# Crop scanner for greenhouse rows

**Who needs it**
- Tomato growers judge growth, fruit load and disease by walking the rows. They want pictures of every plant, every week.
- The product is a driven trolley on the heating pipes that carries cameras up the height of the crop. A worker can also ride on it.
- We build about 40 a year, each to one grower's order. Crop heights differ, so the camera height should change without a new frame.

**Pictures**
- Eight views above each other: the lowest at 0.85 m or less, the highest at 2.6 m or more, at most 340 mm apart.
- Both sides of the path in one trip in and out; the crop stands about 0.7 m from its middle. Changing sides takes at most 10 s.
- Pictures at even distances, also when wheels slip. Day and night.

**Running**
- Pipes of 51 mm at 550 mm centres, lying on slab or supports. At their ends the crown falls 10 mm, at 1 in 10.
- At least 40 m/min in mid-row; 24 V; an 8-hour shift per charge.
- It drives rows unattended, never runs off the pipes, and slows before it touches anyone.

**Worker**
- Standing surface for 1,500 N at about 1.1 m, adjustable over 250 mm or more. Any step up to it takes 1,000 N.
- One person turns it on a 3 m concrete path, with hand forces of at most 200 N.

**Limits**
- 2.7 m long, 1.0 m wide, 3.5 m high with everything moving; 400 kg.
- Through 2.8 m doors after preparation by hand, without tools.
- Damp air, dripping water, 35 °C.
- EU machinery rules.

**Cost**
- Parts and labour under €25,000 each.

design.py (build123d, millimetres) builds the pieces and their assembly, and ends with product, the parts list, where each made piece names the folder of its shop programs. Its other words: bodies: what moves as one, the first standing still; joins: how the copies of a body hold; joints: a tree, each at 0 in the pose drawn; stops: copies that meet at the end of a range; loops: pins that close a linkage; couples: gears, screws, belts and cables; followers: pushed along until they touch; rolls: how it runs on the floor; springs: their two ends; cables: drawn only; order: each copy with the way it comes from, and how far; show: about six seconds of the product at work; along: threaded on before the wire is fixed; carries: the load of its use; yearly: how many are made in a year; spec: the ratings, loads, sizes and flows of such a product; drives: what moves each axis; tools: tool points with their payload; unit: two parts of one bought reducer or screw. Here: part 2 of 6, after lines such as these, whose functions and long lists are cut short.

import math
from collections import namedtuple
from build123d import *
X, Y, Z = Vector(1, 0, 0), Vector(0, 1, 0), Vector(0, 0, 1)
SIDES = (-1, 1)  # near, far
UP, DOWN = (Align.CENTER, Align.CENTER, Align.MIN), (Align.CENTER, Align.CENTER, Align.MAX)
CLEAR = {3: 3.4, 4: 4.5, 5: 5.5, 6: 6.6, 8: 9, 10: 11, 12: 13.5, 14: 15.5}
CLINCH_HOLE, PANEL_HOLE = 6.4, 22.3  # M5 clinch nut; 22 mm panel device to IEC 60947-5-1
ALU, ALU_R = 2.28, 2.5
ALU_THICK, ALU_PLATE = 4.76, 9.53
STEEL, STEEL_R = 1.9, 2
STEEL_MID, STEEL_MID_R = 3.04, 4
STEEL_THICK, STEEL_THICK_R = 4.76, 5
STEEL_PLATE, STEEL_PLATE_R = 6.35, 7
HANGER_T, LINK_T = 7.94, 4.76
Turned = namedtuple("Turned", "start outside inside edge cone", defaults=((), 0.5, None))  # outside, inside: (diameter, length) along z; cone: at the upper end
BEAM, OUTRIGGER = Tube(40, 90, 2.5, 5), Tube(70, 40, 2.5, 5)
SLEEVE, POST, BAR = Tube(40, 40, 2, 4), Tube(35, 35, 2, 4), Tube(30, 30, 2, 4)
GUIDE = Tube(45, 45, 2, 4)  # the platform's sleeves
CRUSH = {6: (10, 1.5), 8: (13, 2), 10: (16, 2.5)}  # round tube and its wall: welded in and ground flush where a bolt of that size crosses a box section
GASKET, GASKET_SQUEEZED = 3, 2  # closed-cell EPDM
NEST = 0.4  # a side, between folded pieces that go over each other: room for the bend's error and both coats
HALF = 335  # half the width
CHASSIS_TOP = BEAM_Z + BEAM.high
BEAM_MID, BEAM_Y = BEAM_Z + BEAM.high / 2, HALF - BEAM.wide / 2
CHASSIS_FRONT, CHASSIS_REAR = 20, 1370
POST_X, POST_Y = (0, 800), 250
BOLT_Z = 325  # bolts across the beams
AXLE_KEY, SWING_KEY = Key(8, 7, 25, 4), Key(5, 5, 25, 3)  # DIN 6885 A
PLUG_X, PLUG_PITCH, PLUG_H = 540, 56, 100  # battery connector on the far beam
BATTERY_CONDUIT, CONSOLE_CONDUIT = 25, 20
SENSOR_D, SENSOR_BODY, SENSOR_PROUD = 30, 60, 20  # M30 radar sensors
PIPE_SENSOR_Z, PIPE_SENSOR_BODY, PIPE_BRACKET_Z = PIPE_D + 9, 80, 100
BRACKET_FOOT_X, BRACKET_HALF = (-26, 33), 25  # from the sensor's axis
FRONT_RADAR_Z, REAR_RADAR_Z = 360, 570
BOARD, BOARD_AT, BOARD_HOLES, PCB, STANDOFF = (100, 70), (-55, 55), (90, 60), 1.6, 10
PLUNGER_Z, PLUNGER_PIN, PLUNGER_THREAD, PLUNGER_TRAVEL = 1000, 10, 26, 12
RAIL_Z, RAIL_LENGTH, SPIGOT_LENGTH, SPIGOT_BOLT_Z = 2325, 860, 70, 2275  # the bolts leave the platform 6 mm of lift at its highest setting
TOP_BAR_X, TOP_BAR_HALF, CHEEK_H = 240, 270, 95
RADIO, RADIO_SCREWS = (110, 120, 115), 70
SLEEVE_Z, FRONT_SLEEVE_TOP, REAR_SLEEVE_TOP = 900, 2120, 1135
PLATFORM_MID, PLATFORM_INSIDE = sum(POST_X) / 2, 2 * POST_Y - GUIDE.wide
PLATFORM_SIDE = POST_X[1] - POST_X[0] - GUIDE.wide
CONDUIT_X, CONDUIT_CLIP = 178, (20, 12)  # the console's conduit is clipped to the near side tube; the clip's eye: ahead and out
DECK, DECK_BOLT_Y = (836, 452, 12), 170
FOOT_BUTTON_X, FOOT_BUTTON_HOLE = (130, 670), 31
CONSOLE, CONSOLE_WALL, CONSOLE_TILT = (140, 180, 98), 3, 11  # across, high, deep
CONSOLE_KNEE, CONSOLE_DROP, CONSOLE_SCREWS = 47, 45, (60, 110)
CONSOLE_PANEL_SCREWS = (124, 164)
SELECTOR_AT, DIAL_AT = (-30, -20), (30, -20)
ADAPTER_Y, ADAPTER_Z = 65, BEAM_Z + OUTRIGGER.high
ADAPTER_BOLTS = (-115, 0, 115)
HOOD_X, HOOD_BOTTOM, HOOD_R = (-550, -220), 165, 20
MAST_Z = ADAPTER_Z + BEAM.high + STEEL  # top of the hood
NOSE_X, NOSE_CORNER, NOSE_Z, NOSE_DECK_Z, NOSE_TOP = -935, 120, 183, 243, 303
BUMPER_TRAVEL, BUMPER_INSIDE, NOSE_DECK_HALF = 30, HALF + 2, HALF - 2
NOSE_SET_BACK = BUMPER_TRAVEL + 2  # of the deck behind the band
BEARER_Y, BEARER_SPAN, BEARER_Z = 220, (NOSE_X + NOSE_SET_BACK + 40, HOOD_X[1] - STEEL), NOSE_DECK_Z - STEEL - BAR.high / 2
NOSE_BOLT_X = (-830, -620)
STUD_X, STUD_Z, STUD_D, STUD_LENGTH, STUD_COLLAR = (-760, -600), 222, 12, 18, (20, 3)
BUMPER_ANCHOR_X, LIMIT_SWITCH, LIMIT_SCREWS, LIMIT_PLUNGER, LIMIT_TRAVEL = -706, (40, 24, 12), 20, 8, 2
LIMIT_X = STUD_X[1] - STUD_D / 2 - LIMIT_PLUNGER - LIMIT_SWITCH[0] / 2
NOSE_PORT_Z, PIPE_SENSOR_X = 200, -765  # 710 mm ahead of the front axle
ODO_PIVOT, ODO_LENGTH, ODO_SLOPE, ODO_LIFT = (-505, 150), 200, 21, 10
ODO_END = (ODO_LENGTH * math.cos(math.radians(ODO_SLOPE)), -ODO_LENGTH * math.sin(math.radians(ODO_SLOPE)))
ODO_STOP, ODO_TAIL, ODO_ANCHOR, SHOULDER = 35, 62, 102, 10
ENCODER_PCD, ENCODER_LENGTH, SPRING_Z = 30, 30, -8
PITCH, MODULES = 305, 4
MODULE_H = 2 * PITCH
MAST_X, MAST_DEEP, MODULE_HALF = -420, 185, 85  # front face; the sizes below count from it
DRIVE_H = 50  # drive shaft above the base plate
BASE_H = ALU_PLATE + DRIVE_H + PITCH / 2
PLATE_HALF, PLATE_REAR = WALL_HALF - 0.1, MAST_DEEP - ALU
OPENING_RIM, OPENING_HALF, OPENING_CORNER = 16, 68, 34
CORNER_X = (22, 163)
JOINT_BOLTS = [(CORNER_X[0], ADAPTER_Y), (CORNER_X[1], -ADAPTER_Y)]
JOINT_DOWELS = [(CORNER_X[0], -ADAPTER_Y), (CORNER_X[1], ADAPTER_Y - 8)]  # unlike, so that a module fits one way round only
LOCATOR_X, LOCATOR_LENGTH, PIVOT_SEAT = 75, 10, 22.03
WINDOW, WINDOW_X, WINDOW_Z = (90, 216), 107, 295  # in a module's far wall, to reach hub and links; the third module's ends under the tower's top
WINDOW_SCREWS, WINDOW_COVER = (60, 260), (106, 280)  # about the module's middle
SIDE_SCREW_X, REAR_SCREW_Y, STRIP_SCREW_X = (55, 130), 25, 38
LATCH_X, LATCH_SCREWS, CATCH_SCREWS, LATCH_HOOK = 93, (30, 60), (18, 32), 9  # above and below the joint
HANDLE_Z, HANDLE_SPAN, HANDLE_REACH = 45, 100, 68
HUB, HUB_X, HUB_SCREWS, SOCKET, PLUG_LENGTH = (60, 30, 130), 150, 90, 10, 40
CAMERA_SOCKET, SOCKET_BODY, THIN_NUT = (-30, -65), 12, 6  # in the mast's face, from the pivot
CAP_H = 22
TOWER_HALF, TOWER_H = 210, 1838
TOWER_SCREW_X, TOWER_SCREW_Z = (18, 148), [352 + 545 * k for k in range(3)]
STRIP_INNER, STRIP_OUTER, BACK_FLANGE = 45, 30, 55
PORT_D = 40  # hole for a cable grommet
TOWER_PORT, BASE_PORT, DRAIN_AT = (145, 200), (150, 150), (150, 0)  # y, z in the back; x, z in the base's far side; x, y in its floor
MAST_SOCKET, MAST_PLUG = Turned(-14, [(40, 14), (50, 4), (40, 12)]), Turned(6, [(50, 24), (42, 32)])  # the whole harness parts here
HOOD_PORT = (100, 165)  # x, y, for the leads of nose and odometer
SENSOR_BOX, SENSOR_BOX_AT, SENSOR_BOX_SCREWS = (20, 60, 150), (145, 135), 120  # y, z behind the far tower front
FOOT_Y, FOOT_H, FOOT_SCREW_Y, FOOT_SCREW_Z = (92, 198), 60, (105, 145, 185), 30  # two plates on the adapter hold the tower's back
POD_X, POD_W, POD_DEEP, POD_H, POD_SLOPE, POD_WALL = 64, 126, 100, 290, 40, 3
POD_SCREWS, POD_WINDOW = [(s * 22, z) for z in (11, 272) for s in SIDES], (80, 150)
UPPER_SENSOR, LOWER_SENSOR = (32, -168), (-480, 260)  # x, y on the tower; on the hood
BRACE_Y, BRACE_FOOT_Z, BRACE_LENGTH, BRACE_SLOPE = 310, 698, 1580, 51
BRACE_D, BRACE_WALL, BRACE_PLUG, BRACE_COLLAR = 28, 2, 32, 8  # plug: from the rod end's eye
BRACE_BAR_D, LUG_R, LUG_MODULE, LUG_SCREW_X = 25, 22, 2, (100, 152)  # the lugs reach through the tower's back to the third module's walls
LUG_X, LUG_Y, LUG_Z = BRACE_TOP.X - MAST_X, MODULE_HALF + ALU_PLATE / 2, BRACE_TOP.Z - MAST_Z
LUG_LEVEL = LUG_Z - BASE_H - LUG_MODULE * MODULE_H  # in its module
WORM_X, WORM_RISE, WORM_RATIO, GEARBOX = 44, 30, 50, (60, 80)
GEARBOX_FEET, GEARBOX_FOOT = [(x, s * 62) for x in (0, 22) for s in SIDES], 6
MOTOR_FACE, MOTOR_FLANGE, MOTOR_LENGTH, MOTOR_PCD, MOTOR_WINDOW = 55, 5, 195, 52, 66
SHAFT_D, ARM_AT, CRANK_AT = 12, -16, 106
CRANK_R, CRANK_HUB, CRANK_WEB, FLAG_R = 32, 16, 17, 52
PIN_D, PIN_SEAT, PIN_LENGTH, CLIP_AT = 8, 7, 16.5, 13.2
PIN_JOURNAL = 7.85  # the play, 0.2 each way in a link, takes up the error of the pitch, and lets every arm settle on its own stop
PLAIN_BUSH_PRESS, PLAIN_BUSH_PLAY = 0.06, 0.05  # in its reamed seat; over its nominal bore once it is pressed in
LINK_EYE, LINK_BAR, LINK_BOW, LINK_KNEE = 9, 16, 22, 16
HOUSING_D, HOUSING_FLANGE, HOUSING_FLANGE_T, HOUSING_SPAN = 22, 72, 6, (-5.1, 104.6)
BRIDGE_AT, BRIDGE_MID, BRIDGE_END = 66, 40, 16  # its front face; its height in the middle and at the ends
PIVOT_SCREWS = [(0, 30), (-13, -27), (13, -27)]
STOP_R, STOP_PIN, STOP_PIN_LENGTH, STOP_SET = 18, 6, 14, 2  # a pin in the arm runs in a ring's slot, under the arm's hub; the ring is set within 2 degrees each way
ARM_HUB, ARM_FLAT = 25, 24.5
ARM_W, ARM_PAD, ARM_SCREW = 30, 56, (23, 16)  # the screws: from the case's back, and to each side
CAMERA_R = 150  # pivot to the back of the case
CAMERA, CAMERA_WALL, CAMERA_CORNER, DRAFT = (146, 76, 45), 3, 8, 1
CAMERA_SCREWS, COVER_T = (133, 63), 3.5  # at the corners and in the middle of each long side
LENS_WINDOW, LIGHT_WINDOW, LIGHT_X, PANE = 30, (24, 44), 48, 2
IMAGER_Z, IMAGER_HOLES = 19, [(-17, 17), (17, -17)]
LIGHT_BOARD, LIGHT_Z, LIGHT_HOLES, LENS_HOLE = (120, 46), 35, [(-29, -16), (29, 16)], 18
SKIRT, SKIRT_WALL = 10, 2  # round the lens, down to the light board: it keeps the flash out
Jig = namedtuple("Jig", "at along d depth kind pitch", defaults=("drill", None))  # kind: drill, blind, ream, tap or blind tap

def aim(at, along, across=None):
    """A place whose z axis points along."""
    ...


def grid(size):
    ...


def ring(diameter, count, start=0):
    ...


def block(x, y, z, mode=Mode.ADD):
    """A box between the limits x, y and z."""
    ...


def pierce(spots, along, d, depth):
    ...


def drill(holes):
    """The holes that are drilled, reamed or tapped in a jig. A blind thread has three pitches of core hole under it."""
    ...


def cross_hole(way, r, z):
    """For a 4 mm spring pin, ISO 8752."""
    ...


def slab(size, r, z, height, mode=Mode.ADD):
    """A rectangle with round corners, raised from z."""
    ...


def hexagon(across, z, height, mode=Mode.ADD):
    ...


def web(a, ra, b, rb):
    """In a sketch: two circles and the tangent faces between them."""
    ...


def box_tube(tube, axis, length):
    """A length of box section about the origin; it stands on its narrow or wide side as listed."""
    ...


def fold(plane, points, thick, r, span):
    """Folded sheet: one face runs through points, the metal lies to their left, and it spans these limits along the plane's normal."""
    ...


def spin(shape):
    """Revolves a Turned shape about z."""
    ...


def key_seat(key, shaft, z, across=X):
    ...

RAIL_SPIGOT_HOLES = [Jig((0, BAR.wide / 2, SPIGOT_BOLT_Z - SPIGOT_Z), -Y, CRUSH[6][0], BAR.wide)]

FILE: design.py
def make_rail_spigot():
    with BuildPart() as spigot:
        box_tube(BAR, "Z", SPIGOT_LENGTH)
        drill(RAIL_SPIGOT_HOLES)
    return spigot.part


TOP_BAR_HOLES = [Jig((0, s * y, SLEEVE.high / 2), -Z, CRUSH[d][0], SLEEVE.high) for y, d in ((POST_Y, 8), (RADIO_SCREWS / 2, 6)) for s in SIDES]


def make_top_bar():
    with BuildPart() as bar:
        box_tube(SLEEVE, "Y", 2 * TOP_BAR_HALF + 1)
        drill(TOP_BAR_HOLES)
    return bar.part


def make_top_bar_cheek():
    with BuildPart() as cheek:
        slab((SLEEVE.wide + 8, CHEEK_H), 6, 0, STEEL_THICK)
    return cheek.part


def sleeve_holes(top):
    return [Jig((0, GUIDE.wide / 2, PLUNGER_Z - (SLEEVE_Z + top) / 2), -Y, PLUNGER_PIN + 1, GUIDE.wall)]


def make_front_sleeve():
    with BuildPart() as sleeve:
        box_tube(GUIDE, "Z", FRONT_SLEEVE_TOP - SLEEVE_Z)
        drill(sleeve_holes(FRONT_SLEEVE_TOP))
    return sleeve.part


def make_rear_sleeve():
    with BuildPart() as sleeve:
        box_tube(GUIDE, "Z", REAR_SLEEVE_TOP - SLEEVE_Z)
        drill(sleeve_holes(REAR_SLEEVE_TOP))
    return sleeve.part


def make_platform_side():
    with BuildPart() as rail:
        box_tube(SLEEVE, "X", PLATFORM_SIDE)
        drill(PLATFORM_SIDE_HOLES)
    return rail.part


PLATFORM_SIDE_HOLES = [
    Jig((100, 0, -SLEEVE.high / 2), Z, 5, SLEEVE.wall),  # vent for welding
    Jig((CONDUIT_X + CONDUIT_CLIP[0] - PLATFORM_MID, -SLEEVE.wide / 2, 0), Y, 3.4, SLEEVE.wall),
]
PLATFORM_CROSS_HOLES = [Jig((0, s * DECK_BOLT_Y, SLEEVE.high / 2), -Z, CRUSH[6][0], SLEEVE.high) for s in SIDES]
GUARD_BAR_HOLES = [Jig((0, 100, -BAR.high / 2), Z, 5, BAR.wall)]  # vent for welding


def make_platform_cross():
    with BuildPart() as rail:
        box_tube(SLEEVE, "Y", PLATFORM_INSIDE)
        drill(PLATFORM_CROSS_HOLES)
    return rail.part


def make_guard_bar():
    with BuildPart() as bar:
        box_tube(BAR, "Y", PLATFORM_INSIDE)
        drill(GUARD_BAR_HOLES)
    return bar.part


PLUNGER_BOSS = Turned(0, [(26, PLUNGER_THREAD)])
PLUNGER_BOSS_HOLES = [Jig((0, 0, PLUNGER_THREAD), -Z, 16, PLUNGER_THREAD, "tap", 1.5)]


def make_plunger_boss():
    with BuildPart() as boss:
        spin(PLUNGER_BOSS)
        drill(PLUNGER_BOSS_HOLES)
    return boss.part


DECK_BOLTS = [(x - PLATFORM_MID, s * DECK_BOLT_Y) for x in (POST_X[0], PLATFORM_MID, POST_X[1]) for s in SIDES]
DECK_R = 10


def make_deck():
    with BuildPart() as deck:
        slab(DECK, DECK_R, 0, DECK[2])
        pierce([(x, y, 0) for x, y in DECK_BOLTS], Z, CLEAR[6], DECK[2])
        pierce([(x - PLATFORM_MID, 0, 0) for x in FOOT_BUTTON_X], Z, FOOT_BUTTON_HOLE, DECK[2])
    return deck.part


CONSOLE_DOWN = Vector(-math.sin(math.radians(CONSOLE_TILT)), 0, -math.cos(math.radians(CONSOLE_TILT)))
CONSOLE_OUT = CONSOLE_DOWN.cross(Y)
CONSOLE_BACK = Vector(CONSOLE_KNEE, 0, STEEL_THICK) + CONSOLE_DOWN * (CONSOLE_DROP + CONSOLE[1] / 2)  # from the top of the guard bar


def make_console_bracket():
    knee = Vector(CONSOLE_KNEE, 0, STEEL_THICK)
    end = knee + CONSOLE_DOWN * (CONSOLE_DROP + CONSOLE[1] - 15)
    with BuildPart() as bracket:
        fold(Plane.XZ, [(end.X, end.Z), (knee.X, knee.Z), (-BAR.wide / 2 + 6, knee.Z)], STEEL_THICK, STEEL_THICK_R, (-45, 45))
        pierce([CONSOLE_BACK + Y * a + CONSOLE_DOWN * b for a, b in grid(CONSOLE_SCREWS)], -CONSOLE_OUT, 4.5, STEEL_THICK)
    return bracket.part


def console_room(z):
    """The outline inside the wall, round the four screw posts."""
    with BuildSketch(Plane.XY.offset(z)) as room:
        RectangleRounded(CONSOLE[0] - 2 * CONSOLE_WALL, CONSOLE[1] - 2 * CONSOLE_WALL, 5)
        with Locations(*grid((CONSOLE_PANEL_SCREWS[0] + 4, CONSOLE_PANEL_SCREWS[1] + 4))):
            RectangleRounded(15, 15, 4, mode=Mode.SUBTRACT)
    return room.sketch


CONSOLE_FACE = CONSOLE[2] + GASKET_SQUEEZED  # the panel's underside


def make_console_case():
    """Its back lies on z = 0, y is up."""
    high, deep = CONSOLE[1:]
    with BuildPart() as case:
        slab(CONSOLE, 8, 0, deep)
        fillet(case.edges().group_by(Axis.Z)[0], 3)
        extrude(console_room(CONSOLE_WALL), deep, mode=Mode.SUBTRACT)
        with Locations(*grid(CONSOLE_PANEL_SCREWS)):
            Cylinder(3, CONSOLE_FACE, align=UP)  # they set the gasket's squeeze
        with Locations(*grid(CONSOLE_SCREWS)):
            Cylinder(5.5, 17, align=UP)
        pierce([(x, y, 0) for x, y in grid(CONSOLE_SCREWS)], Z, 3.4, 15)
        pierce([(x, y, CONSOLE_FACE) for x, y in grid(CONSOLE_PANEL_SCREWS)], -Z, 2.4, 14)
        pierce([(0, high / 2, deep / 2)], -Y, PANEL_HOLE, CONSOLE_WALL)
        pierce([(0, -high / 2, deep / 2)], Y, CONSOLE_CONDUIT + 0.4, CONSOLE_WALL)
    return case.part


def make_console_gasket():
    with BuildPart() as gasket:
        slab(CONSOLE, 8, 0, GASKET)
        extrude(console_room(0), GASKET, mode=Mode.SUBTRACT)
        pierce([(x, y, 0) for x, y in grid(CONSOLE_PANEL_SCREWS)], Z, 6.5, GASKET)
    return gasket.part


def make_console_panel():
    with BuildPart() as panel:
        slab(CONSOLE, 8, 0, ALU)
        pierce([(x, y, 0) for x, y in grid(CONSOLE_PANEL_SCREWS)], Z, 3.2, ALU)
        pierce([(*at, 0) for at in (SELECTOR_AT, DIAL_AT)], Z, PANEL_HOLE, ALU)
    return panel.part


# ======================================================================== mast adapter, nose and odometer

ARM_SPAN = (HOOD_X[0] + STEEL, CHASSIS_FRONT - STEEL_PLATE)
ADAPTER_ARM_HOLES = [Jig((MAST_X + x - sum(ARM_SPAN) / 2, 0, BEAM.high / 2), -Z, CRUSH[8][0], BEAM.high) for x in CORNER_X]


def make_adapter_arm():
    with BuildPart() as arm:
        box_tube(BEAM, "X", ARM_SPAN[1] - ARM_SPAN[0])
        drill(ADAPTER_ARM_HOLES)
    return arm.part


def make_adapter_flange():
    with BuildPart() as flange:
        with BuildSketch(Plane.YZ):
            RectangleRounded(2 * ADAPTER_BOLTS[-1] + 50, BEAM.high + 14, 6)
        extrude(amount=STEEL_PLATE)
        pierce([(0, y, BOLT_Z - ADAPTER_Z - BEAM.high / 2) for y in ADAPTER_BOLTS], X, CLEAR[10], STEEL_PLATE)
    return flange.part


FOOT_X = PLATE_REAR - STEEL_PLATE
TOWER_FOOT_HOLES = [Jig((y, FOOT_SCREW_Z, 0), Z, 6, STEEL_PLATE, "tap") for y in FOOT_SCREW_Y]


def make_tower_foot():
    """x runs outward from the mast's middle, y up from the hood's top. It is welded to the side of an adapter arm and stands through the hood."""
    (inner, outer), arm, low = FOOT_Y, ADAPTER_Y + BEAM.wide / 2, BEAM.r - STEEL - BEAM.high
    with BuildPart() as foot:
        with BuildSketch():
            Polygon((arm, low), (arm + 15, low), (outer, -20), (outer, FOOT_H), (inner, FOOT_H), (inner, -STEEL), (arm, -STEEL), align=None)
        extrude(amount=STEEL_PLATE)
        drill(TOWER_FOOT_HOLES)
    return foot.part


def make_base_hood():
    """The origin lies on its top, under the mast's front face."""
    low = HOOD_BOTTOM - MAST_Z
    with BuildPart() as hood:
        fold(Plane.YZ, [(HALF, low), (HALF, 0), (-HALF, 0), (-HALF, low)], STEEL, HOOD_R, [x - MAST_X for x in HOOD_X])
        pierce([(x, s * ADAPTER_Y, 0) for x in CORNER_X for s in SIDES], -Z, CLEAR[8], STEEL)
        pierce([(*DRAIN_AT, 0), (*HOOD_PORT, 0)], -Z, PORT_D, STEEL)
        for s in SIDES:
            block((FOOT_X - 0.3, PLATE_REAR + 0.3), (s * (FOOT_Y[0] - 0.3), s * (FOOT_Y[1] + 0.3)), (-STEEL, 0), Mode.SUBTRACT)
        pierce([(LOWER_SENSOR[0] - MAST_X, LOWER_SENSOR[1], 0)], -Z, 20.3, STEEL)
    return hood.part


def hood_wall():
    """A wall across the hood, hanging from z = 0."""
    with BuildSketch(Plane.YZ) as outline:
        Rectangle(2 * (HALF - STEEL), MAST_Z - STEEL - HOOD_BOTTOM, align=(Align.CENTER, Align.MAX))
        fillet(outline.vertices().group_by(Axis.Y)[-1], HOOD_R)
    extrude(outline.sketch, STEEL)


def make_hood_front():
    with BuildPart() as wall:
        hood_wall()
        with BuildSketch(Plane.YZ):
            with Locations(*[(s * BEARER_Y, BEARER_Z + 0.25 - MAST_Z + STEEL) for s in SIDES]):  # the bearers lie on the lower edge
                RectangleRounded(BAR.wide + 0.5, BAR.high + 0.5, BAR.r)
            for z, d in ((NOSE_PORT_Z, PORT_D), (FRONT_RADAR_Z, SENSOR_D + 0.3)):
                with Locations((0, z - MAST_Z + STEEL)):
                    Circle(d / 2)
        extrude(amount=STEEL, mode=Mode.SUBTRACT)
    return wall.part


def make_hood_rear():
    with BuildPart() as wall:
        hood_wall()
        for s in SIDES:
            block((0, STEEL), (s * ADAPTER_Y - BEAM.wide / 2 - 0.2, s * ADAPTER_Y + BEAM.wide / 2 + 0.2), (-BEAM.high, 0), Mode.SUBTRACT)
    return wall.part


NOSE_LENGTH = HOOD_X[0] - NOSE_X
NOSE_BEARER_HOLES = [Jig((x - sum(BEARER_SPAN) / 2, 0, BAR.high / 2), -Z, CRUSH[6][0], BAR.high) for x in NOSE_BOLT_X]


def make_nose_bearer():
    """It reaches through the hood's front to its rear, and is welded to both."""
    with BuildPart() as bar:
        box_tube(BAR, "X", BEARER_SPAN[1] - BEARER_SPAN[0])
        drill(NOSE_BEARER_HOLES)
    return bar.part


BAND_HALF = BUMPER_INSIDE + STEEL_MID
LIMIT_SCREW_X = [LIMIT_X + s * LIMIT_SCREWS / 2 for s in SIDES]


def make_nose_band():
    """The origin lies on the hood's front, at the band's lower edge. Pushed back, its legs pass outside the hood."""
    knee, y, tip = NOSE_CORNER - NOSE_LENGTH, BAND_HALF, BAND_HALF - NOSE_CORNER
    with BuildPart() as band:
        fold(Plane.XY, [(0, y), (knee, y), (-NOSE_LENGTH, tip), (-NOSE_LENGTH, -tip), (knee, -y), (0, -y)], STEEL_MID, STEEL_MID_R, (0, NOSE_TOP - NOSE_Z))
        block((knee + 16, 0), (-y, y), (NOSE_DECK_Z - NOSE_Z, NOSE_TOP - NOSE_Z), Mode.SUBTRACT)
        pierce([(x - HOOD_X[0], -y, STUD_Z - NOSE_Z) for x in STUD_X], Y, CLEAR[5], 2 * y)
    return band.part


def make_nose_deck():
    """The origin lies on the hood's front, on the deck's top. The ends of the slots stop the bumper both ways."""
    bend, side, front, lip, back = STEEL + STEEL_R, NOSE_DECK_HALF, STEEL_MID + NOSE_SET_BACK - NOSE_LENGTH, -38, 20
    knee, tip, level = NOSE_CORNER + NOSE_SET_BACK - NOSE_LENGTH, NOSE_DECK_HALF - NOSE_CORNER, STUD_Z - NOSE_DECK_Z
    with BuildPart() as deck:
        with BuildSketch(Plane.XY.offset(-STEEL)):
            Polygon((-bend, side - bend), (knee, side - bend), (front + bend, tip), (front + bend, -tip), (knee, bend - side), (-bend, bend - side), align=None)
        extrude(amount=STEEL)
        fold(Plane.YZ, [(side, lip), (side, 0), (-side, 0), (-side, lip)], STEEL, STEEL_R, (knee, -bend))
        fold(Plane.XZ, [(knee, 0), (front, 0), (front, lip)], STEEL, STEEL_R, (-tip, tip))
        fold(Plane.XZ, [(-STEEL, back), (-STEEL, 0), (knee, 0)], STEEL, STEEL_R, (bend - side, side - bend))
        with BuildSketch(Plane.XZ):
            with Locations(*[(x + BUMPER_TRAVEL / 2 - HOOD_X[0], level) for x in STUD_X]):
                SlotOverall(BUMPER_TRAVEL + STUD_D, STUD_D + 0.5)
        extrude(amount=side, both=True, mode=Mode.SUBTRACT)
        pierce([(BUMPER_ANCHOR_X - HOOD_X[0], -side, level)], Y, CLINCH_HOLE, 2 * side)
        pierce([(x - HOOD_X[0], -side, level) for x in LIMIT_SCREW_X], Y, CLEAR[4], 2 * side)
        pierce([(x - HOOD_X[0], s * BEARER_Y, 0) for x in NOSE_BOLT_X for s in SIDES], -Z, CLEAR[6], STEEL)
    return deck.part


BUMPER_STUD = Turned(0, [STUD_COLLAR, (STUD_D, STUD_LENGTH - STUD_COLLAR[1])], edge=0.4)
BUMPER_STUD_HOLES = [Jig((0, 0, 0), Z, 5, STUD_LENGTH, "tap")]


def make_bumper_stud():
    with BuildPart() as stud:
        spin(BUMPER_STUD)
        drill(BUMPER_STUD_HOLES)
    return stud.part


def sensor_angle(top):
    """The origin lies under its foot, on the sensor's axis."""
    toe, heel = BRACKET_FOOT_X
    fold(Plane.XZ, [(toe, 0), (heel, 0), (heel, top - PIPE_BRACKET_Z)], STEEL_MID, STEEL_MID_R, (-BRACKET_HALF, BRACKET_HALF))
    pierce([(0, 0, 0)], Z, SENSOR_D + 0.3, STEEL_MID)


def make_sensor_bracket():
    with BuildPart() as bracket:
        sensor_angle(NOSE_DECK_Z - STEEL)
    return bracket.part


TAIL_BRACKET_SCREWS = [(BRACKET_FOOT_X[1], 0, BEAM_MID - PIPE_BRACKET_Z + s * PLUG_PITCH / 2) for s in SIDES]


def make_tail_bracket():
    """It is screwed on, since the rear axle goes in past its place."""
    with BuildPart() as bracket:
        sensor_angle(CHASSIS_TOP - BEAM.r)
        pierce(TAIL_BRACKET_SCREWS, -X, CLEAR[5], STEEL_MID)
    return bracket.part


ODOMETER_BRACKET_HOLES = [Jig((0, 0, 0), Z, 6.1, STEEL_THICK), Jig((0, ODO_STOP, 0), Z, 6.1, STEEL_THICK), Jig((ODO_ANCHOR, ODO_TAIL, 0), Z, 5, STEEL_THICK, "tap")]


def make_odometer_bracket():
    """The origin is the arm's pivot; y is up."""
    wall, low = HOOD_X[0] + STEEL - ODO_PIVOT[0], HOOD_BOTTOM - ODO_PIVOT[1] + 5
    with BuildPart() as bracket:
        with BuildSketch():
            Polygon((wall, low), (-14, -16), (14, -16), (ODO_ANCHOR + 14, ODO_TAIL - 10), (ODO_ANCHOR + 14, ODO_TAIL + 14), (wall, ODO_TAIL + 60), align=None)
        extrude(amount=STEEL_THICK)
        drill(ODOMETER_BRACKET_HOLES)
    return bracket.part


ODOMETER_ARM_HOLES = [
    Jig((0, 0, 0), Z, 8.03, ALU_PLATE, "ream"),
    Jig((0, ODO_TAIL, 0), Z, 5, ALU_PLATE, "tap"),
    *[Jig((ODO_END[0] + x, ODO_END[1] + y, 0), Z, CLEAR[3], ALU_PLATE) for x, y in ring(ENCODER_PCD, 3)],
]


def make_odometer_arm():
    """The origin is its pivot; y is up. The slot in the tail stops it both ways."""
    slot_end = Vector(0, ODO_STOP).rotate(Axis.Z, -ODO_LIFT)
    with BuildPart() as arm:
        with BuildSketch():
            web((0, 0), 14, ODO_END, 34)
            web((0, 0), 14, (0, ODO_TAIL), 11)
            web((0, 0), 14, slot_end, 14)
            SlotArc(CenterArc((0, 0), ODO_STOP, 90 - ODO_LIFT + 0.25, ODO_LIFT - 0.5), 8.3, mode=Mode.SUBTRACT)
            with Locations(ODO_END):
                Circle(10.15, mode=Mode.SUBTRACT)  # the encoder's pilot
        extrude(amount=ALU_PLATE)
        drill(ODOMETER_ARM_HOLES)
    return arm.part


SPRING_D, SPRING_WIRE, SPRING_COILS, SPRING_FITTED, SPRING_FREE = 12, 1.4, 37, ODO_ANCHOR - 6, 72
BUMPER_SPRING_FITTED = STUD_X[1] - BUMPER_ANCHOR_X - 6  # the same coil: both together push the bumper out with 43 N, and with 89 N at the end of its travel


def tension_spring(length):
    Cylinder(SPRING_D / 2, length, align=UP)
    Cylinder(SPRING_D / 2 - SPRING_WIRE, length, align=UP, mode=Mode.SUBTRACT)


def make_odometer_spring():
    with BuildPart() as spring:
        tension_spring(SPRING_FITTED)
    return spring.part


def make_bumper_spring():
    with BuildPart() as spring:
        tension_spring(BUMPER_SPRING_FITTED)
    return spring.part


# ======================================================================== mast modules; the origin lies in the middle of the front face, at the foot

PIVOT_Z = (PITCH / 2, 3 * PITCH / 2)
EDGE_TAPS = [
    *[Jig((x, s * PLATE_HALF, ALU_PLATE / 2), -Y * s, 4, PLATE_HALF - OPENING_HALF, "tap") for x in SIDE_SCREW_X for s in SIDES],
    *[Jig((PLATE_REAR, s * REAR_SCREW_Y, ALU_PLATE / 2), -X, 4, OPENING_RIM - ALU, "tap") for s in SIDES],
]
LOCATOR_HOLES = [Jig((LOCATOR_X, s * PLATE_HALF, ALU_PLATE / 2), -Y * s, 4, PLATE_HALF - OPENING_HALF) for s in SIDES]
FOOT_PLATE_HOLES = [*EDGE_TAPS, *LOCATOR_HOLES, *[Jig((x, y, 0), Z, 8.2, ALU_PLATE) for x, y in JOINT_DOWELS]]
HEAD_PLATE_HOLES = [
    *EDGE_TAPS,
    *LOCATOR_HOLES,
    *[Jig((STRIP_SCREW_X, s * PLATE_HALF, ALU_PLATE / 2), -Y * s, 4, 10, "blind tap") for s in SIDES],
    *[Jig((x, y, ALU_PLATE), -Z, 7.97, ALU_PLATE, "ream") for x, y in JOINT_DOWELS],
    *[Jig((x, y, ALU_PLATE), -Z, 8, ALU_PLATE, "tap") for x, y in JOINT_BOLTS],
]
BASE_PLATE_HOLES = [
    *[hole._replace(depth=10, kind="blind tap") for hole in EDGE_TAPS],
    *[hole._replace(depth=2 * LOCATOR_LENGTH + 2, kind="blind") for hole in LOCATOR_HOLES],  # a pin is freed by driving it in
    *[Jig((WORM_X + x, y, ALU_PLATE), -Z, 6, ALU_PLATE, "tap") for x, y in GEARBOX_FEET],
]


def end_plate(opening=True):
    with BuildSketch() as outline:
        with Locations((MAST_DEEP / 2, 0)):
            RectangleRounded(MAST_DEEP - 2 * ALU, 2 * PLATE_HALF, 5)
    extrude(outline.sketch, ALU_PLATE)
    if opening:  # for the links and the harness
        with BuildSketch() as way:
            with Locations((MAST_DEEP / 2, 0)):
                Rectangle(MAST_DEEP - 2 * OPENING_RIM, 2 * OPENING_HALF)
            chamfer(way.vertices(), OPENING_CORNER)
        extrude(way.sketch, ALU_PLATE, mode=Mode.SUBTRACT)


def make_foot_plate():
    with BuildPart() as plate:
        end_plate()
        pierce([(x, y, 0) for x, y in JOINT_BOLTS], Z, 9.6, ALU_PLATE)
        drill(FOOT_PLATE_HOLES)
    return plate.part


def make_head_plate():
    with BuildPart() as plate:
        end_plate()
        drill(HEAD_PLATE_HOLES)
    return plate.part


def make_base_plate():
    with BuildPart() as plate:
        end_plate(opening=False)
        pierce([(x, s * ADAPTER_Y, 0) for x in CORNER_X for s in SIDES], Z, 9.6, ALU_PLATE)
        pierce([(*DRAIN_AT, 0)], Z, PORT_D + 8, ALU_PLATE)  # clears the hood's grommet
        drill(BASE_PLATE_HOLES)
    return plate.part


def mast_channel(high):
    """The folded body of a module, open at the rear, with the screw holes for its end plates."""
    rear = PLATE_REAR - 3
    fold(Plane.XY, [(rear, MODULE_HALF), (0, MODULE_HALF), (0, -MODULE_HALF), (rear, -MODULE_HALF)], ALU, ALU_R, (0.1, high - 0.1))
    spots = [(x, z) for x in SIDE_SCREW_X for z in (ALU_PLATE / 2, high - ALU_PLATE / 2)] + [(STRIP_SCREW_X, high - ALU_PLATE / 2)]
    pierce([(x, -MODULE_HALF, z) for x, z in spots], Y, 4.3, 2 * MODULE_HALF)
    pierce([(LATCH_X, -MODULE_HALF, high - z) for z in CATCH_SCREWS], Y, CLEAR[4], 2 * MODULE_HALF)


def locators(high):
    return [Jig((LOCATOR_X, s * MODULE_HALF, z), -Y * s, 4, ALU) for s in SIDES for z in (ALU_PLATE / 2, high - ALU_PLATE / 2)]


MODULE_BODY_HOLES = [*[Jig((0, 0, z), X, PIVOT_SEAT, ALU, "ream") for z in PIVOT_Z], *locators(MODULE_H)]
BASE_BODY_HOLES = locators(BASE_H)
WINDOW_NUTS = [(WINDOW_X + x, PITCH + z) for x, z in grid(WINDOW_SCREWS)]


def module_blank():
    """As it leaves the brake."""
    with BuildPart() as body:
        mast_channel(MODULE_H)
        pierce([(0, y, z + up) for z in PIVOT_Z for y, up in PIVOT_SCREWS], X, CLEAR[4], ALU)
        pierce([(0, CAMERA_SOCKET[0], z + CAMERA_SOCKET[1]) for z in PIVOT_Z], X, 12.3, ALU)
        pierce([(BRIDGE_AT + ALU_PLATE / 2, -MODULE_HALF, z) for z in PIVOT_Z], Y, CLEAR[4], 2 * MODULE_HALF)
        pierce([(LATCH_X, -MODULE_HALF, z) for z in LATCH_SCREWS], Y, CLEAR[4], 2 * MODULE_HALF)
        pierce([(x, -MODULE_HALF, LUG_LEVEL) for x in LUG_SCREW_X], Y, CLINCH_HOLE, 2 * MODULE_HALF)
        pierce([(HUB_X, -MODULE_HALF, PITCH + s * HUB_SCREWS / 2) for s in SIDES], Y, CLEAR[4], ALU)
        pierce([(HUB_X, -MODULE_HALF, PITCH)], Y, 18, ALU)  # the hub's sensor socket
        with BuildSketch(Plane.XZ.offset(-MODULE_HALF)):
            with Locations((WINDOW_X, WINDOW_Z)):
                RectangleRounded(*WINDOW, 15)
            with Locations(*WINDOW_NUTS):
                Circle(CLINCH_HOLE / 2)
        extrude(amount=ALU, mode=Mode.SUBTRACT)
    return body.part


def make_module_body():
    with BuildPart() as body:
        add(module_blank())
        drill(MODULE_BODY_HOLES)
    return body.part


def make_window_cover():
    """For the top module; the others stand behind the tower's far side."""
    with BuildPart() as cover:
        slab(WINDOW_COVER, 8, 0, ALU)
        pierce([(x, y, 0) for x, y in grid(WINDOW_SCREWS)], Z, CLEAR[5], ALU)
    return cover.part


def base_blank():
    """As it leaves the brake."""
    drive = ALU_PLATE + DRIVE_H
    with BuildPart() as body:
        mast_channel(BASE_H)
        pierce([(WORM_X, -MODULE_HALF, drive + WORM_RISE)], Y, MOTOR_WINDOW, ALU)
        pierce([(CRANK_AT + ALU_PLATE / 2, -MODULE_HALF, drive)], Y, 12.3, 2 * MODULE_HALF)
        pierce([(BASE_PORT[0], -MODULE_HALF, BASE_PORT[1])], Y, PORT_D, 2 * MODULE_HALF)
    return body.part


def make_base_body():
    with BuildPart() as body:
        add(base_blank())
        drill(BASE_BODY_HOLES)
    return body.part


def rear_cover(high, levels):
    y = MODULE_HALF + NEST + ALU
    fold(Plane.XY, [(MAST_DEEP - 22, -y), (MAST_DEEP, -y), (MAST_DEEP, y), (MAST_DEEP - 22, y)], ALU, ALU_R, (0.1, high - 0.1))
    pierce([(MAST_DEEP, s * REAR_SCREW_Y, z) for s in SIDES for z in levels], -X, 4.3, ALU)


def make_module_cover():
    with BuildPart() as cover:
        rear_cover(MODULE_H, (ALU_PLATE / 2, MODULE_H - ALU_PLATE / 2))
        pierce([(MAST_DEEP, 0, z) for z in (HANDLE_Z, HANDLE_Z + HANDLE_SPAN)], -X, CLEAR[5], ALU)
    return cover.part


HATCH_H = BASE_H + (MODULES - 1) * MODULE_H - TOWER_H - 1


def make_service_hatch():
    """Comes off by hand, to free the links and the plug of the top module."""
    with BuildPart() as hatch:
        rear_cover(HATCH_H, [HATCH_H - ALU_PLATE / 2])
    return hatch.part

def make_top_cap():
    with BuildPart() as blank:
        slab((MAST_DEEP, 2 * MODULE_HALF), 8, 0, CAP_H)
        fillet(blank.edges().group_by(Axis.Z)[-1], 6)
        slab((MAST_DEEP - 8, 2 * MODULE_HALF - 8), 4, 0, CAP_H - 4, Mode.SUBTRACT)
    with BuildPart() as cap:
        with Locations((MAST_DEEP / 2, 0)):
            add(blank.part)
        with Locations(*JOINT_BOLTS):
            Cylinder(12, CAP_H - 1, align=UP)
        pierce([(x, y, 0) for x, y in JOINT_BOLTS], Z, CLEAR[8], CAP_H)
    return cap.part


# ======================================================================== tower round the lower three modules; same origin as the base

HEAD_LEVELS = [BASE_H + k * MODULE_H - ALU_PLATE / 2 for k in range(MODULES - 1)]
PANEL_H, PANEL_HALF = TOWER_H - ALU - ALU_R - 0.5, TOWER_HALF - ALU
FOOT_SCREWS = [(MAST_DEEP, s * y, FOOT_SCREW_Z) for s in SIDES for y in FOOT_SCREW_Y]
SENSOR_BOX_HOLES = [(0, SENSOR_BOX_AT[0], SENSOR_BOX_AT[1] + s * SENSOR_BOX_SCREWS / 2) for s in SIDES]


def make_tower_back():
    with BuildPart() as back:
        fold(Plane.XY, [(MAST_DEEP - BACK_FLANGE, -PANEL_HALF), (MAST_DEEP, -PANEL_HALF), (MAST_DEEP, PANEL_HALF), (MAST_DEEP - BACK_FLANGE, PANEL_HALF)], ALU, ALU_R, (0.1, PANEL_H))
        pierce([(TOWER_SCREW_X[1], -TOWER_HALF, z) for z in TOWER_SCREW_Z], Y, CLINCH_HOLE, 2 * TOWER_HALF)
        pierce([(MAST_DEEP, s * REAR_SCREW_Y, z) for s in SIDES for z in (ALU_PLATE / 2, *HEAD_LEVELS)], -X, 4.3, ALU)
        pierce(FOOT_SCREWS, -X, CLEAR[6], ALU)
        pierce([(MAST_DEEP, *TOWER_PORT)], -X, MAST_SOCKET.outside[0][0] + 0.3, ALU)
        with BuildSketch(Plane.YZ.offset(PLATE_REAR)):
            with Locations(*[(s * LUG_Y, LUG_Z) for s in SIDES]):
                RectangleRounded(ALU_PLATE + 2, 2 * LUG_R + 2, 1)
        extrude(amount=ALU, mode=Mode.SUBTRACT)
    return back.part


def tower_front():
    fold(Plane.XY, [(STRIP_OUTER, PANEL_HALF), (0, PANEL_HALF), (0, MODULE_HALF), (STRIP_INNER, MODULE_HALF)], ALU, ALU_R, (0.1, PANEL_H))
    pierce([(TOWER_SCREW_X[0], PANEL_HALF, z) for z in TOWER_SCREW_Z], -Y, CLINCH_HOLE, ALU)
    pierce([(STRIP_SCREW_X, MODULE_HALF, z) for z in HEAD_LEVELS], Y, CLEAR[4], ALU)


def make_far_tower_front():
    with BuildPart() as strip:
        tower_front()
        pierce(SENSOR_BOX_HOLES, X, CLEAR[4], ALU)
    return strip.part


def make_near_tower_front():
    with BuildPart() as strip:
        tower_front()
        mirror(about=Plane.XZ, mode=Mode.REPLACE)
        block((WORM_X - 26, STRIP_INNER), (-TOWER_HALF, 0), [ALU_PLATE + DRIVE_H + WORM_RISE + s * MOTOR_WINDOW / 2 for s in SIDES], Mode.SUBTRACT)  # for the swing motor
    return strip.part


def make_far_tower_side():
    with BuildPart() as side:
        fold(Plane.YZ, [(TOWER_HALF, 0.1), (TOWER_HALF, TOWER_H), (MODULE_HALF + 0.5, TOWER_H)], ALU, ALU_R, (0, MAST_DEEP))
        pierce([(x, TOWER_HALF, z) for x in TOWER_SCREW_X for z in TOWER_SCREW_Z], -Y, CLEAR[5], ALU)
    return side.part


POD_MID = (POD_H - POD_SLOPE) / 2


def make_near_tower_side():
    with BuildPart() as side:
        add(make_far_tower_side())
        mirror(about=Plane.XZ, mode=Mode.REPLACE)
        with BuildSketch(Plane.XZ.offset(PANEL_HALF)):
            with Locations((POD_X - 8, POD_MID)):
                RectangleRounded(*POD_WINDOW, 12)  # for the swing motor and its lead
        extrude(amount=ALU, mode=Mode.SUBTRACT)
        pierce([(POD_X + x, -TOWER_HALF, z) for x, z in POD_SCREWS], Y, CLEAR[4], ALU)
        pierce([(*UPPER_SENSOR, TOWER_H)], -Z, 20.3, ALU)
    return side.part


def pod_body(inset):
    with BuildPart() as body:
        with BuildSketch(Plane.YZ):
            Polygon((0, inset), (0, POD_H - 1.1 * inset), (inset - POD_DEEP, POD_H - POD_SLOPE - 0.7 * inset), (inset - POD_DEEP, inset), align=None)
        extrude(amount=POD_W / 2 - inset, both=True)
        fillet(body.edges().filter_by(lambda edge: edge.center().Y < -1 and edge.center().Z > inset + 1), 12 - inset)
    return body.part


def make_motor_pod():
    """Its open back lies on y = 0."""
    with BuildPart() as pod:
        add(pod_body(0))
        add(pod_body(POD_WALL), mode=Mode.SUBTRACT)
        for x, z in POD_SCREWS:
            block((x - 6, x + 6), (-18, 0), (z - 9, z + 9))
        pierce([(x, 0, z) for x, z in POD_SCREWS], -Y, 3.4, 16)
    return pod.part


# ======================================================================== braces

BRACE_TUBE_LENGTH = BRACE_LENGTH - 2 * (BRACE_PLUG + BRACE_COLLAR)


def make_brace_tube():
    with BuildPart() as tube:
        Cylinder(BRACE_D / 2, BRACE_TUBE_LENGTH)
        Cylinder(BRACE_D / 2 - BRACE_WALL, BRACE_TUBE_LENGTH, mode=Mode.SUBTRACT)
    return tube.part


BRACE_END = Turned(0, [(BRACE_D, BRACE_COLLAR), (BRACE_D - 2 * BRACE_WALL - 0.4, 14)])
BRACE_END_HOLES = [Jig((0, 0, 0), Z, 10, BRACE_COLLAR + 14, "tap")]


def make_brace_end():
    with BuildPart() as plug:
        spin(BRACE_END)
        drill(BRACE_END_HOLES)
    return plug.part


BALL_W = 14  # of an M10 rod end, ISO 12240-4 K
BRACE_BAR_HALF = BRACE_Y - BALL_W / 2
BRACE_BAR = Turned(-BRACE_BAR_HALF, [(BRACE_BAR_D, 2 * BRACE_BAR_HALF)], edge=1)
BRACE_BAR_HOLES = [Jig((0, 0, s * BRACE_BAR_HALF), -Z * s, 10, 24, "blind tap") for s in SIDES]
SPACER_LENGTH = BRACE_BAR_HALF - POST_Y - POST.wide / 2
BRACE_SPACER = Turned(0, [(20, SPACER_LENGTH)], [(10.5, SPACER_LENGTH)])


def make_brace_bar():
    with BuildPart() as bar:
        spin(BRACE_BAR)
        drill(BRACE_BAR_HOLES)
    return bar.part


def make_brace_spacer():
    with BuildPart() as spacer:
        spin(BRACE_SPACER)
    return spacer.part


BRACE_LUG_HOLES = [
    *[Jig((x - LUG_X, 0, 0), Z, CLEAR[5], ALU_PLATE) for x in LUG_SCREW_X],
    Jig((LUG_R, 0, ALU_PLATE / 2), -X, 5, LUG_R - BRACE_BAR_D / 2 + 1, "tap"),
]


def make_brace_lug():
    """The origin lies on the brace bar's axis."""
    root = LUG_SCREW_X[0] - LUG_X - 12
    with BuildPart() as lug:
        with BuildSketch():
            with Locations(((root + LUG_R) / 2, 0)):
                RectangleRounded(LUG_R - root, 2 * LUG_R, 14)
            Circle(BRACE_BAR_D / 2 + 0.2, mode=Mode.SUBTRACT)
        extrude(amount=ALU_PLATE)
        drill(BRACE_LUG_HOLES)
    return lug.part


# ======================================================================== pivots and linkage: z runs along the shaft toward the rear, y is up

SHAFT_END = CRANK_AT + ALU_PLATE - 0.1
ACROSS_CRANK = Vector(1, -1, 0).normalized()  # the crank's spring pin lies at 45 degrees to both its webs
CRANK_PINS = ((CRANK_R, 0), (0, CRANK_R))  # for the straight links behind it; for the bowed links before it
PIVOT_HOUSING = Turned(HOUSING_SPAN[0], [(HOUSING_D, ALU - HOUSING_SPAN[0]), (HOUSING_FLANGE, HOUSING_FLANGE_T), (HOUSING_D, HOUSING_SPAN[1] - ALU - HOUSING_FLANGE_T)], [(SHAFT_D + 2, HOUSING_SPAN[1] - HOUSING_SPAN[0])])
PIVOT_HOUSING_HOLES = [Jig((x, y, ALU), Z, 4, HOUSING_FLANGE_T, "tap") for x, y in PIVOT_SCREWS]


def make_pivot_housing():
    with BuildPart() as housing:
        spin(PIVOT_HOUSING)
        drill(PIVOT_HOUSING_HOLES)
    return housing.part


PIVOT_BRIDGE_HOLES = [Jig((s * PLATE_HALF, 0, ALU_PLATE / 2), -X * s, 4, 10, "blind tap") for s in SIDES]


def make_pivot_bridge():
    """Carries the housing's rear end on both side walls, so that the links' force does not bend the front wall."""
    half = [(PLATE_HALF, -BRIDGE_END / 2), (PLATE_HALF, BRIDGE_END / 2), (HOUSING_D / 2, BRIDGE_MID / 2), (-HOUSING_D / 2, BRIDGE_MID / 2)]
    with BuildPart() as bridge:
        with BuildSketch():
            Polygon(*half, *[(-x, -y) for x, y in half], align=None)
            Circle(HOUSING_D / 2 + 0.2, mode=Mode.SUBTRACT)
        extrude(amount=ALU_PLATE)
        drill(PIVOT_BRIDGE_HOLES)
    return bridge.part


ARM_SHAFT = Turned(ARM_AT, [(SHAFT_D, SHAFT_END - ARM_AT)])
CRANK_CROSS_HOLE = cross_hole(ACROSS_CRANK, SHAFT_D / 2, CRANK_AT + ALU_PLATE / 2)
ARM_SHAFT_HOLES = [Jig((SHAFT_D / 2, 0, ARM_AT + ALU_PLATE / 2), -X, 5, SHAFT_D, "tap"), CRANK_CROSS_HOLE]


def make_arm_shaft():
    with BuildPart() as shaft:
        spin(ARM_SHAFT)
        drill(ARM_SHAFT_HOLES)
    return shaft.part


GEARBOX_SPAN, DRIVE_D = (WORM_X - GEARBOX[0] / 2, WORM_X + GEARBOX[0] / 2), 14
DRIVE_SHAFT = Turned(GEARBOX_SPAN[0] - 4.4, [(DRIVE_D - 0.02, 3), (13.4, 1.3), (DRIVE_D - 0.02, GEARBOX[0] + 0.1), (18, CRANK_AT - GEARBOX_SPAN[1]), (SHAFT_D, SHAFT_END - CRANK_AT)])
DRIVE_SHAFT_HOLES = [CRANK_CROSS_HOLE]


def make_drive_shaft():
    with BuildPart() as shaft:
        spin(DRIVE_SHAFT)
        key_seat(SWING_KEY, DRIVE_D, WORM_X)
        drill(DRIVE_SHAFT_HOLES)
    return shaft.part


CRANK_HOLES = [cross_hole(ACROSS_CRANK, CRANK_HUB, ALU_PLATE / 2), Jig((0, 0, 0), Z, SHAFT_D + 0.02, ALU_PLATE, "ream"), *[Jig((x, y, 0), Z, PIN_SEAT, ALU_PLATE, "ream") for x, y in CRANK_PINS]]


def crank_body(flag=False):
    with BuildSketch() as outline:
        Circle(CRANK_HUB)
        for pin in CRANK_PINS:
            web((0, 0), CRANK_WEB / 2, pin, CRANK_WEB / 2)
        if flag:  # seen by the two end sensors
            web((0, 0), 7, (7 - FLAG_R, 0), 7)
    extrude(outline.sketch, ALU_PLATE)
    drill(CRANK_HOLES)


def make_crank():
    with BuildPart() as crank:
        crank_body()
    return crank.part


def make_drive_crank():
    with BuildPart() as crank:
        crank_body(flag=True)
    return crank.part


CRANK_PIN = Turned(0.5 - ALU_PLATE, [(PIN_SEAT + 0.04, ALU_PLATE - 0.5), (PIN_JOURNAL, PIN_LENGTH)], edge=0.4)  # the seat is knurled
CRANK_PIN_HOLES = [Jig((PIN_D / 2, 0, CLIP_AT), -X, 2, PIN_D)]


def make_crank_pin():
    with BuildPart() as pin:
        spin(CRANK_PIN)
        drill(CRANK_PIN_HOLES)
    return pin.part


LINK_SPACER = Turned(0, [(15, LINK_T + 1)], [(PIN_D + 0.2, LINK_T + 1)], 0.3)


def make_link_spacer():
    """Fills the lane of the missing link at each end of the linkage."""
    with BuildPart() as spacer:
        spin(LINK_SPACER)
    return spacer.part


LINK_HOLES = [Jig((0, y, 0), Z, PIN_D + 2, LINK_T, "ream") for y in (0, PITCH)]


def make_straight_link():
    with BuildPart() as link:
        with BuildSketch():
            web((0, 0), LINK_EYE, (0, PITCH), LINK_EYE)
        extrude(amount=LINK_T)
        drill(LINK_HOLES)
    return link.part


def make_bowed_link():
    """Passes beside the pivot housings; it carries the arms through the straight links' dead zone."""
    knees = (LINK_BOW, LINK_KNEE), (LINK_BOW, PITCH - LINK_KNEE)
    with BuildPart() as link:
        with BuildSketch():
            web((0, 0), LINK_EYE, knees[0], LINK_BAR / 2)
            web(knees[0], LINK_BAR / 2, knees[1], LINK_BAR / 2)
            web((0, PITCH), LINK_EYE, knees[1], LINK_BAR / 2)
        extrude(amount=LINK_T)
        drill(LINK_HOLES)
    return link.part


def make_stop_ring():
    """The arm's pin lands on one end of the slot in each viewing direction. Its three screws hold about 30 N m."""
    short = math.degrees(0.3 / STOP_R)  # the slot's ends are 0.3 larger than the pin
    with BuildPart() as stop:
        with BuildSketch():
            Circle(HOUSING_FLANGE / 2)
            Circle(HOUSING_D / 2 + 0.15, mode=Mode.SUBTRACT)
            SlotArc(CenterArc((0, 0), STOP_R, short, 180 - 2 * short), STOP_PIN + 0.6, mode=Mode.SUBTRACT)
            for x, y in PIVOT_SCREWS:
                with Locations((x, y)):
                    SlotCenterToCenter(2 * math.hypot(x, y) * math.radians(STOP_SET), CLEAR[4], rotation=math.degrees(math.atan2(y, x)) + 90, mode=Mode.SUBTRACT)
        extrude(amount=STEEL_MID)
    return stop.part


ARM_SCREWS = [(-CAMERA_R - ARM_SCREW[0], s * ARM_SCREW[1]) for s in SIDES]
CAMERA_ARM_HOLES = [
    Jig((ARM_FLAT, 0, ALU_PLATE / 2), -X, 5.1, ARM_FLAT - SHAFT_D / 2 + 1),  # one close screw, tapped into the shaft: arm and camera come off together
    Jig((0, 0, 0), Z, SHAFT_D + 0.02, ALU_PLATE, "ream"),
    Jig((-STOP_R, 0, 0), Z, STOP_PIN - 0.03, ALU_PLATE, "ream"),
    *[Jig((x, y, 0), Z, CLEAR[4], ALU_PLATE) for x, y in ARM_SCREWS],
]


def make_camera_arm():
    tip, pad, neck = -CAMERA_R - CAMERA[2], -CAMERA_R, 30 - CAMERA_R
    with BuildPart() as arm:
        with BuildSketch() as outline:
            Polygon((0, ARM_W / 2), (neck, ARM_W / 2), (pad, ARM_PAD / 2), (tip, ARM_PAD / 2), (tip, -ARM_PAD / 2), (pad, -ARM_PAD / 2), (neck, -ARM_W / 2), (0, -ARM_W / 2), align=None)
            fillet(outline.vertices().filter_by_position(Axis.X, tip - 1, -1), 8)
            Circle(ARM_HUB)
            with Locations((ARM_FLAT, 0)):
                Rectangle(ARM_HUB, ARM_W, align=(Align.MIN, Align.CENTER), mode=Mode.SUBTRACT)
        extrude(amount=ALU_PLATE)
        drill(CAMERA_ARM_HOLES)
    return arm.part


# ======================================================================== camera: it looks along z, the arm is at +x

CAMERA_POSTS = [*grid(CAMERA_SCREWS), *[(0, s * CAMERA_SCREWS[1] / 2) for s in SIDES]]
ARM_RIB = (14, 9)  # long and wide, round each of the arm's screws


def camera_room(z):
    """The outline inside the wall, round the six screw posts."""
    with BuildSketch(Plane.XY.offset(z)) as room:
        Rectangle(CAMERA[0] - 2 * CAMERA_WALL, CAMERA[1] - 2 * CAMERA_WALL)
        with Locations(*grid((CAMERA_SCREWS[0] + 8, CAMERA_SCREWS[1] + 8))):
            RectangleRounded(18, 18, 5, mode=Mode.SUBTRACT)
        with Locations(*[(x, y + math.copysign(4, y)) for x, y in CAMERA_POSTS[4:]]):
            SlotOverall(18, 10, rotation=90, mode=Mode.SUBTRACT)
        fillet(room.vertices().filter_by(lambda v: max(abs(v.X) - CAMERA[0] / 2, abs(v.Y) - CAMERA[1] / 2) > -CAMERA_WALL - 0.01), 2)
    return room.sketch


def post(spots, d, z, high, mode=Mode.ADD):
    """Drafted round posts or core holes; d is the diameter at their top."""
    with Locations(*[(x, y, z) for x, y in spots]):
        Cone(d / 2 + high * math.tan(math.radians(DRAFT)), d / 2, high, align=UP, mode=mode)


def pilot(d, deep):
    """A drafted hole for a tapping screw, from z = 0 up."""
    more = deep / 2 * math.tan(math.radians(DRAFT))
    return Cone(d / 2 + more, d / 2 - more, deep, align=UP, mode=Mode.SUBTRACT)


def camera_outside():
    """The case as one solid. Its posts and ribs are cored from the back."""
    with BuildPart() as outside:
        with BuildSketch(Plane.XY.offset(CAMERA[2])):
            RectangleRounded(CAMERA[0], CAMERA[1], CAMERA_CORNER)
        extrude(amount=-CAMERA[2], taper=DRAFT)
        block((CAMERA[0] / 2 - 2, CAMERA[0] / 2), (-ARM_PAD / 2, ARM_PAD / 2), (0, CAMERA[2]))  # flat pad for the arm
        post(CAMERA_POSTS, 6, 0, CAMERA[2] - 14, Mode.SUBTRACT)
        post(LIGHT_HOLES, 4, 0, LIGHT_Z - 12, Mode.SUBTRACT)
        with BuildSketch():
            with Locations(*[((CAMERA[0] - ARM_RIB[0]) / 2 - 0.5, s * ARM_SCREW[1]) for s in SIDES]):
                RectangleRounded(ARM_RIB[0] - 4.5, ARM_RIB[1] - 4, 1.5)
        extrude(amount=ARM_SCREW[0] - 4.5, taper=DRAFT, mode=Mode.SUBTRACT)
    return outside.part


ARM_PILOTS, ARM_PILOT = [aim((CAMERA[0] / 2, s * ARM_SCREW[1], ARM_SCREW[0]), -X) for s in SIDES], (3.4, 11.5)


def make_camera_case():
    with BuildPart() as room:
        extrude(camera_room(CAMERA[2]), CAMERA_WALL - CAMERA[2], taper=DRAFT)
        for spots, z, d in ((IMAGER_HOLES, IMAGER_Z, 5), (LIGHT_HOLES, LIGHT_Z, 7.5)):
            post(spots, d, 0, z, Mode.SUBTRACT)
        with BuildSketch():
            with Locations(*[(CAMERA[0] / 2, s * ARM_SCREW[1]) for s in SIDES]):
                RectangleRounded(2 * ARM_RIB[0] + 1, ARM_RIB[1] + 1, 2)
        extrude(amount=ARM_SCREW[0] + ARM_RIB[1] / 2, taper=DRAFT, mode=Mode.SUBTRACT)
    with BuildPart() as case:
        add(camera_outside())
        add(room.part, mode=Mode.SUBTRACT)
        for spots, z, d in ((IMAGER_HOLES, IMAGER_Z, 1.7), (LIGHT_HOLES, LIGHT_Z, 2.3), (CAMERA_POSTS, CAMERA[2], 2.3)):
            with Locations(*[aim((x, y, z), -Z) for x, y in spots]):
                pilot(d, 9.5)
        with Locations(*ARM_PILOTS):
            pilot(*ARM_PILOT)
        pierce([(0, 0, 0)], Z, 12.3, CAMERA_WALL)  # M12 gland
    return case.part


def make_camera_gasket():
    with BuildPart() as gasket:
        slab(CAMERA, CAMERA_CORNER, 0, GASKET)
        extrude(camera_room(0), GASKET, mode=Mode.SUBTRACT)
        pierce([(x, y, 0) for x, y in CAMERA_POSTS], Z, 6, GASKET)
    return gasket.part


PANE_SEAT = COVER_T - PANE


def camera_lid():
    """The cover without its through holes."""
    with BuildPart() as lid:
        slab(CAMERA, CAMERA_CORNER, 0, COVER_T)
        fillet(lid.edges().group_by(Axis.Z)[-1], 1.5)
        windows(PANE_SEAT, 0.5)
    return lid.part


def windows(z, more):
    with BuildSketch(Plane.XY.offset(z)) as panes:
        Circle((LENS_WINDOW + more) / 2)
        with Locations((-LIGHT_X, 0), (LIGHT_X, 0)):
            RectangleRounded(LIGHT_WINDOW[0] + more, LIGHT_WINDOW[1] + more, 4)
    extrude(panes.sketch, COVER_T, mode=Mode.SUBTRACT)


def make_camera_cover():
    with BuildPart() as cover:
        add(camera_lid())
        with Locations(*CAMERA_POSTS):
            Cylinder(2.8, GASKET_SQUEEZED, align=DOWN)  # they set the gasket's squeeze
        windows(0, -6)
        r, lean = LENS_WINDOW / 2 - 3, SKIRT * math.tan(math.radians(DRAFT))
        with BuildSketch(Plane.XZ):
            Polygon((r, 0), (r + lean, -SKIRT), (r + SKIRT_WALL - lean, -SKIRT), (r + SKIRT_WALL, 0), align=None)
        revolve(axis=Axis.Z)
        post(CAMERA_POSTS, 3.2, -GASKET_SQUEEZED, GASKET_SQUEEZED + COVER_T, Mode.SUBTRACT)
    return cover.part


def make_light_window():
    with BuildPart() as pane:
        slab(LIGHT_WINDOW, 4, 0, PANE)
    return pane.part


def make_light_board():
    with BuildPart() as board:
        block((-LIGHT_BOARD[0] / 2, LIGHT_BOARD[0] / 2), (-LIGHT_BOARD[1] / 2, LIGHT_BOARD[1] / 2), (0, PCB))
        pierce([(0, 0, 0)], Z, LENS_HOLE, PCB)
        pierce([(x, y, 0) for x, y in LIGHT_HOLES], Z, 3.2, PCB)
    return board.part


# ======================================================================== fasteners and small standard parts

STANDARDS = {"Cap screw": "ISO4762", "Button screw": "ISO7380", "Hex bolt": "ISO4017", "Set screw": "ISO4026", "Tapping screw": "TAPPING", "Lock nut": "ISO7040", "Thin nut": "ISO4035", "Washer": "ISO7089", "Clinch nut": "CLINCH", "Dowel": "ISO2338"}
HEADS = {  # across, high
    "ISO4762": {3: (5.5, 3), 4: (7, 4), 5: (8.5, 5), 6: (10, 6), 8: (13, 8)},
    "ISO7380": {4: (7.6, 2.2), 5: (9.5, 2.75), 6: (10.5, 3.3), 8: (14, 4.4)},
    "ISO4017": {8: (13, 5.3), 10: (16, 6.4), 14: (21, 8.8)},
    "TAPPING": {2.2: (4.2, 1.8), 2.9: (5.5, 2.4), 4.2: (8, 3.5)},
}
LOCK_NUTS = {6: (10, 5.2, 7), 8: (13, 6.8, 9.2), 10: (16, 8.4, 11.4), 14: (21, 12.8, 17)}  # across, hexagon, high


def make_screw(standard, d, length):
    with BuildPart() as screw:
        Cylinder(d / 2, length, align=DOWN)
        chamfer(screw.edges().group_by(Axis.Z)[0], min(0.12 * d, 0.6))
        across, high = HEADS[standard][d] if standard in HEADS else (d, 0)
        if standard == "ISO4017":
            hexagon(across, 0, high)
            return screw.part
        if standard == "ISO7380":
            Cylinder(across / 2, high, align=UP)
            chamfer(screw.edges().group_by(Axis.Z)[-1], 0.72 * high)
        elif high:
            Cylinder(across / 2, high, align=UP)
            chamfer(screw.edges().group_by(Axis.Z)[-1], high * (0.35 if standard == "TAPPING" else 0.1))
        hexagon(d * (0.75 if standard == "ISO4762" else 0.5), high, -0.4 * d, Mode.SUBTRACT)
    return screw.part


def make_nut(d, across, high):
    with BuildPart() as nut:
        hexagon(across, 0, high)
        Cylinder(d / 2, high, align=UP, mode=Mode.SUBTRACT)
    return nut.part


def make_flange_nut():
    with BuildPart() as nut:
        hexagon(10, 0, 6)
        Cylinder(7.1, 1.1, align=UP)
        Cylinder(3, 6, align=UP, mode=Mode.SUBTRACT)
    return nut.part


def make_lock_nut(d):
    across, body, high = LOCK_NUTS[d]
    with BuildPart() as nut:
        hexagon(across, 0, body)
        Cylinder(0.47 * across, high, align=UP)
        Cylinder(d / 2, high, align=UP, mode=Mode.SUBTRACT)
    return nut.part


def make_round(start, outside, bore=0, edge=0.1):
    """Washers, bushes, dowels and the like: (diameter, length) steps along z."""
    with BuildPart() as part:
        spin(Turned(start, outside, [(bore, sum(length for d, length in outside))] if bore else (), edge))
    return part.part


def make_bush(bore, flange, length):
    """Before it is pressed in: the seat closes its bore by as much as it squeezes the outside."""
    return make_round(1 - length, [(bore + 2 + PLAIN_BUSH_PRESS, length - 1), (flange, 1)], bore + PLAIN_BUSH_PRESS + PLAIN_BUSH_PLAY)
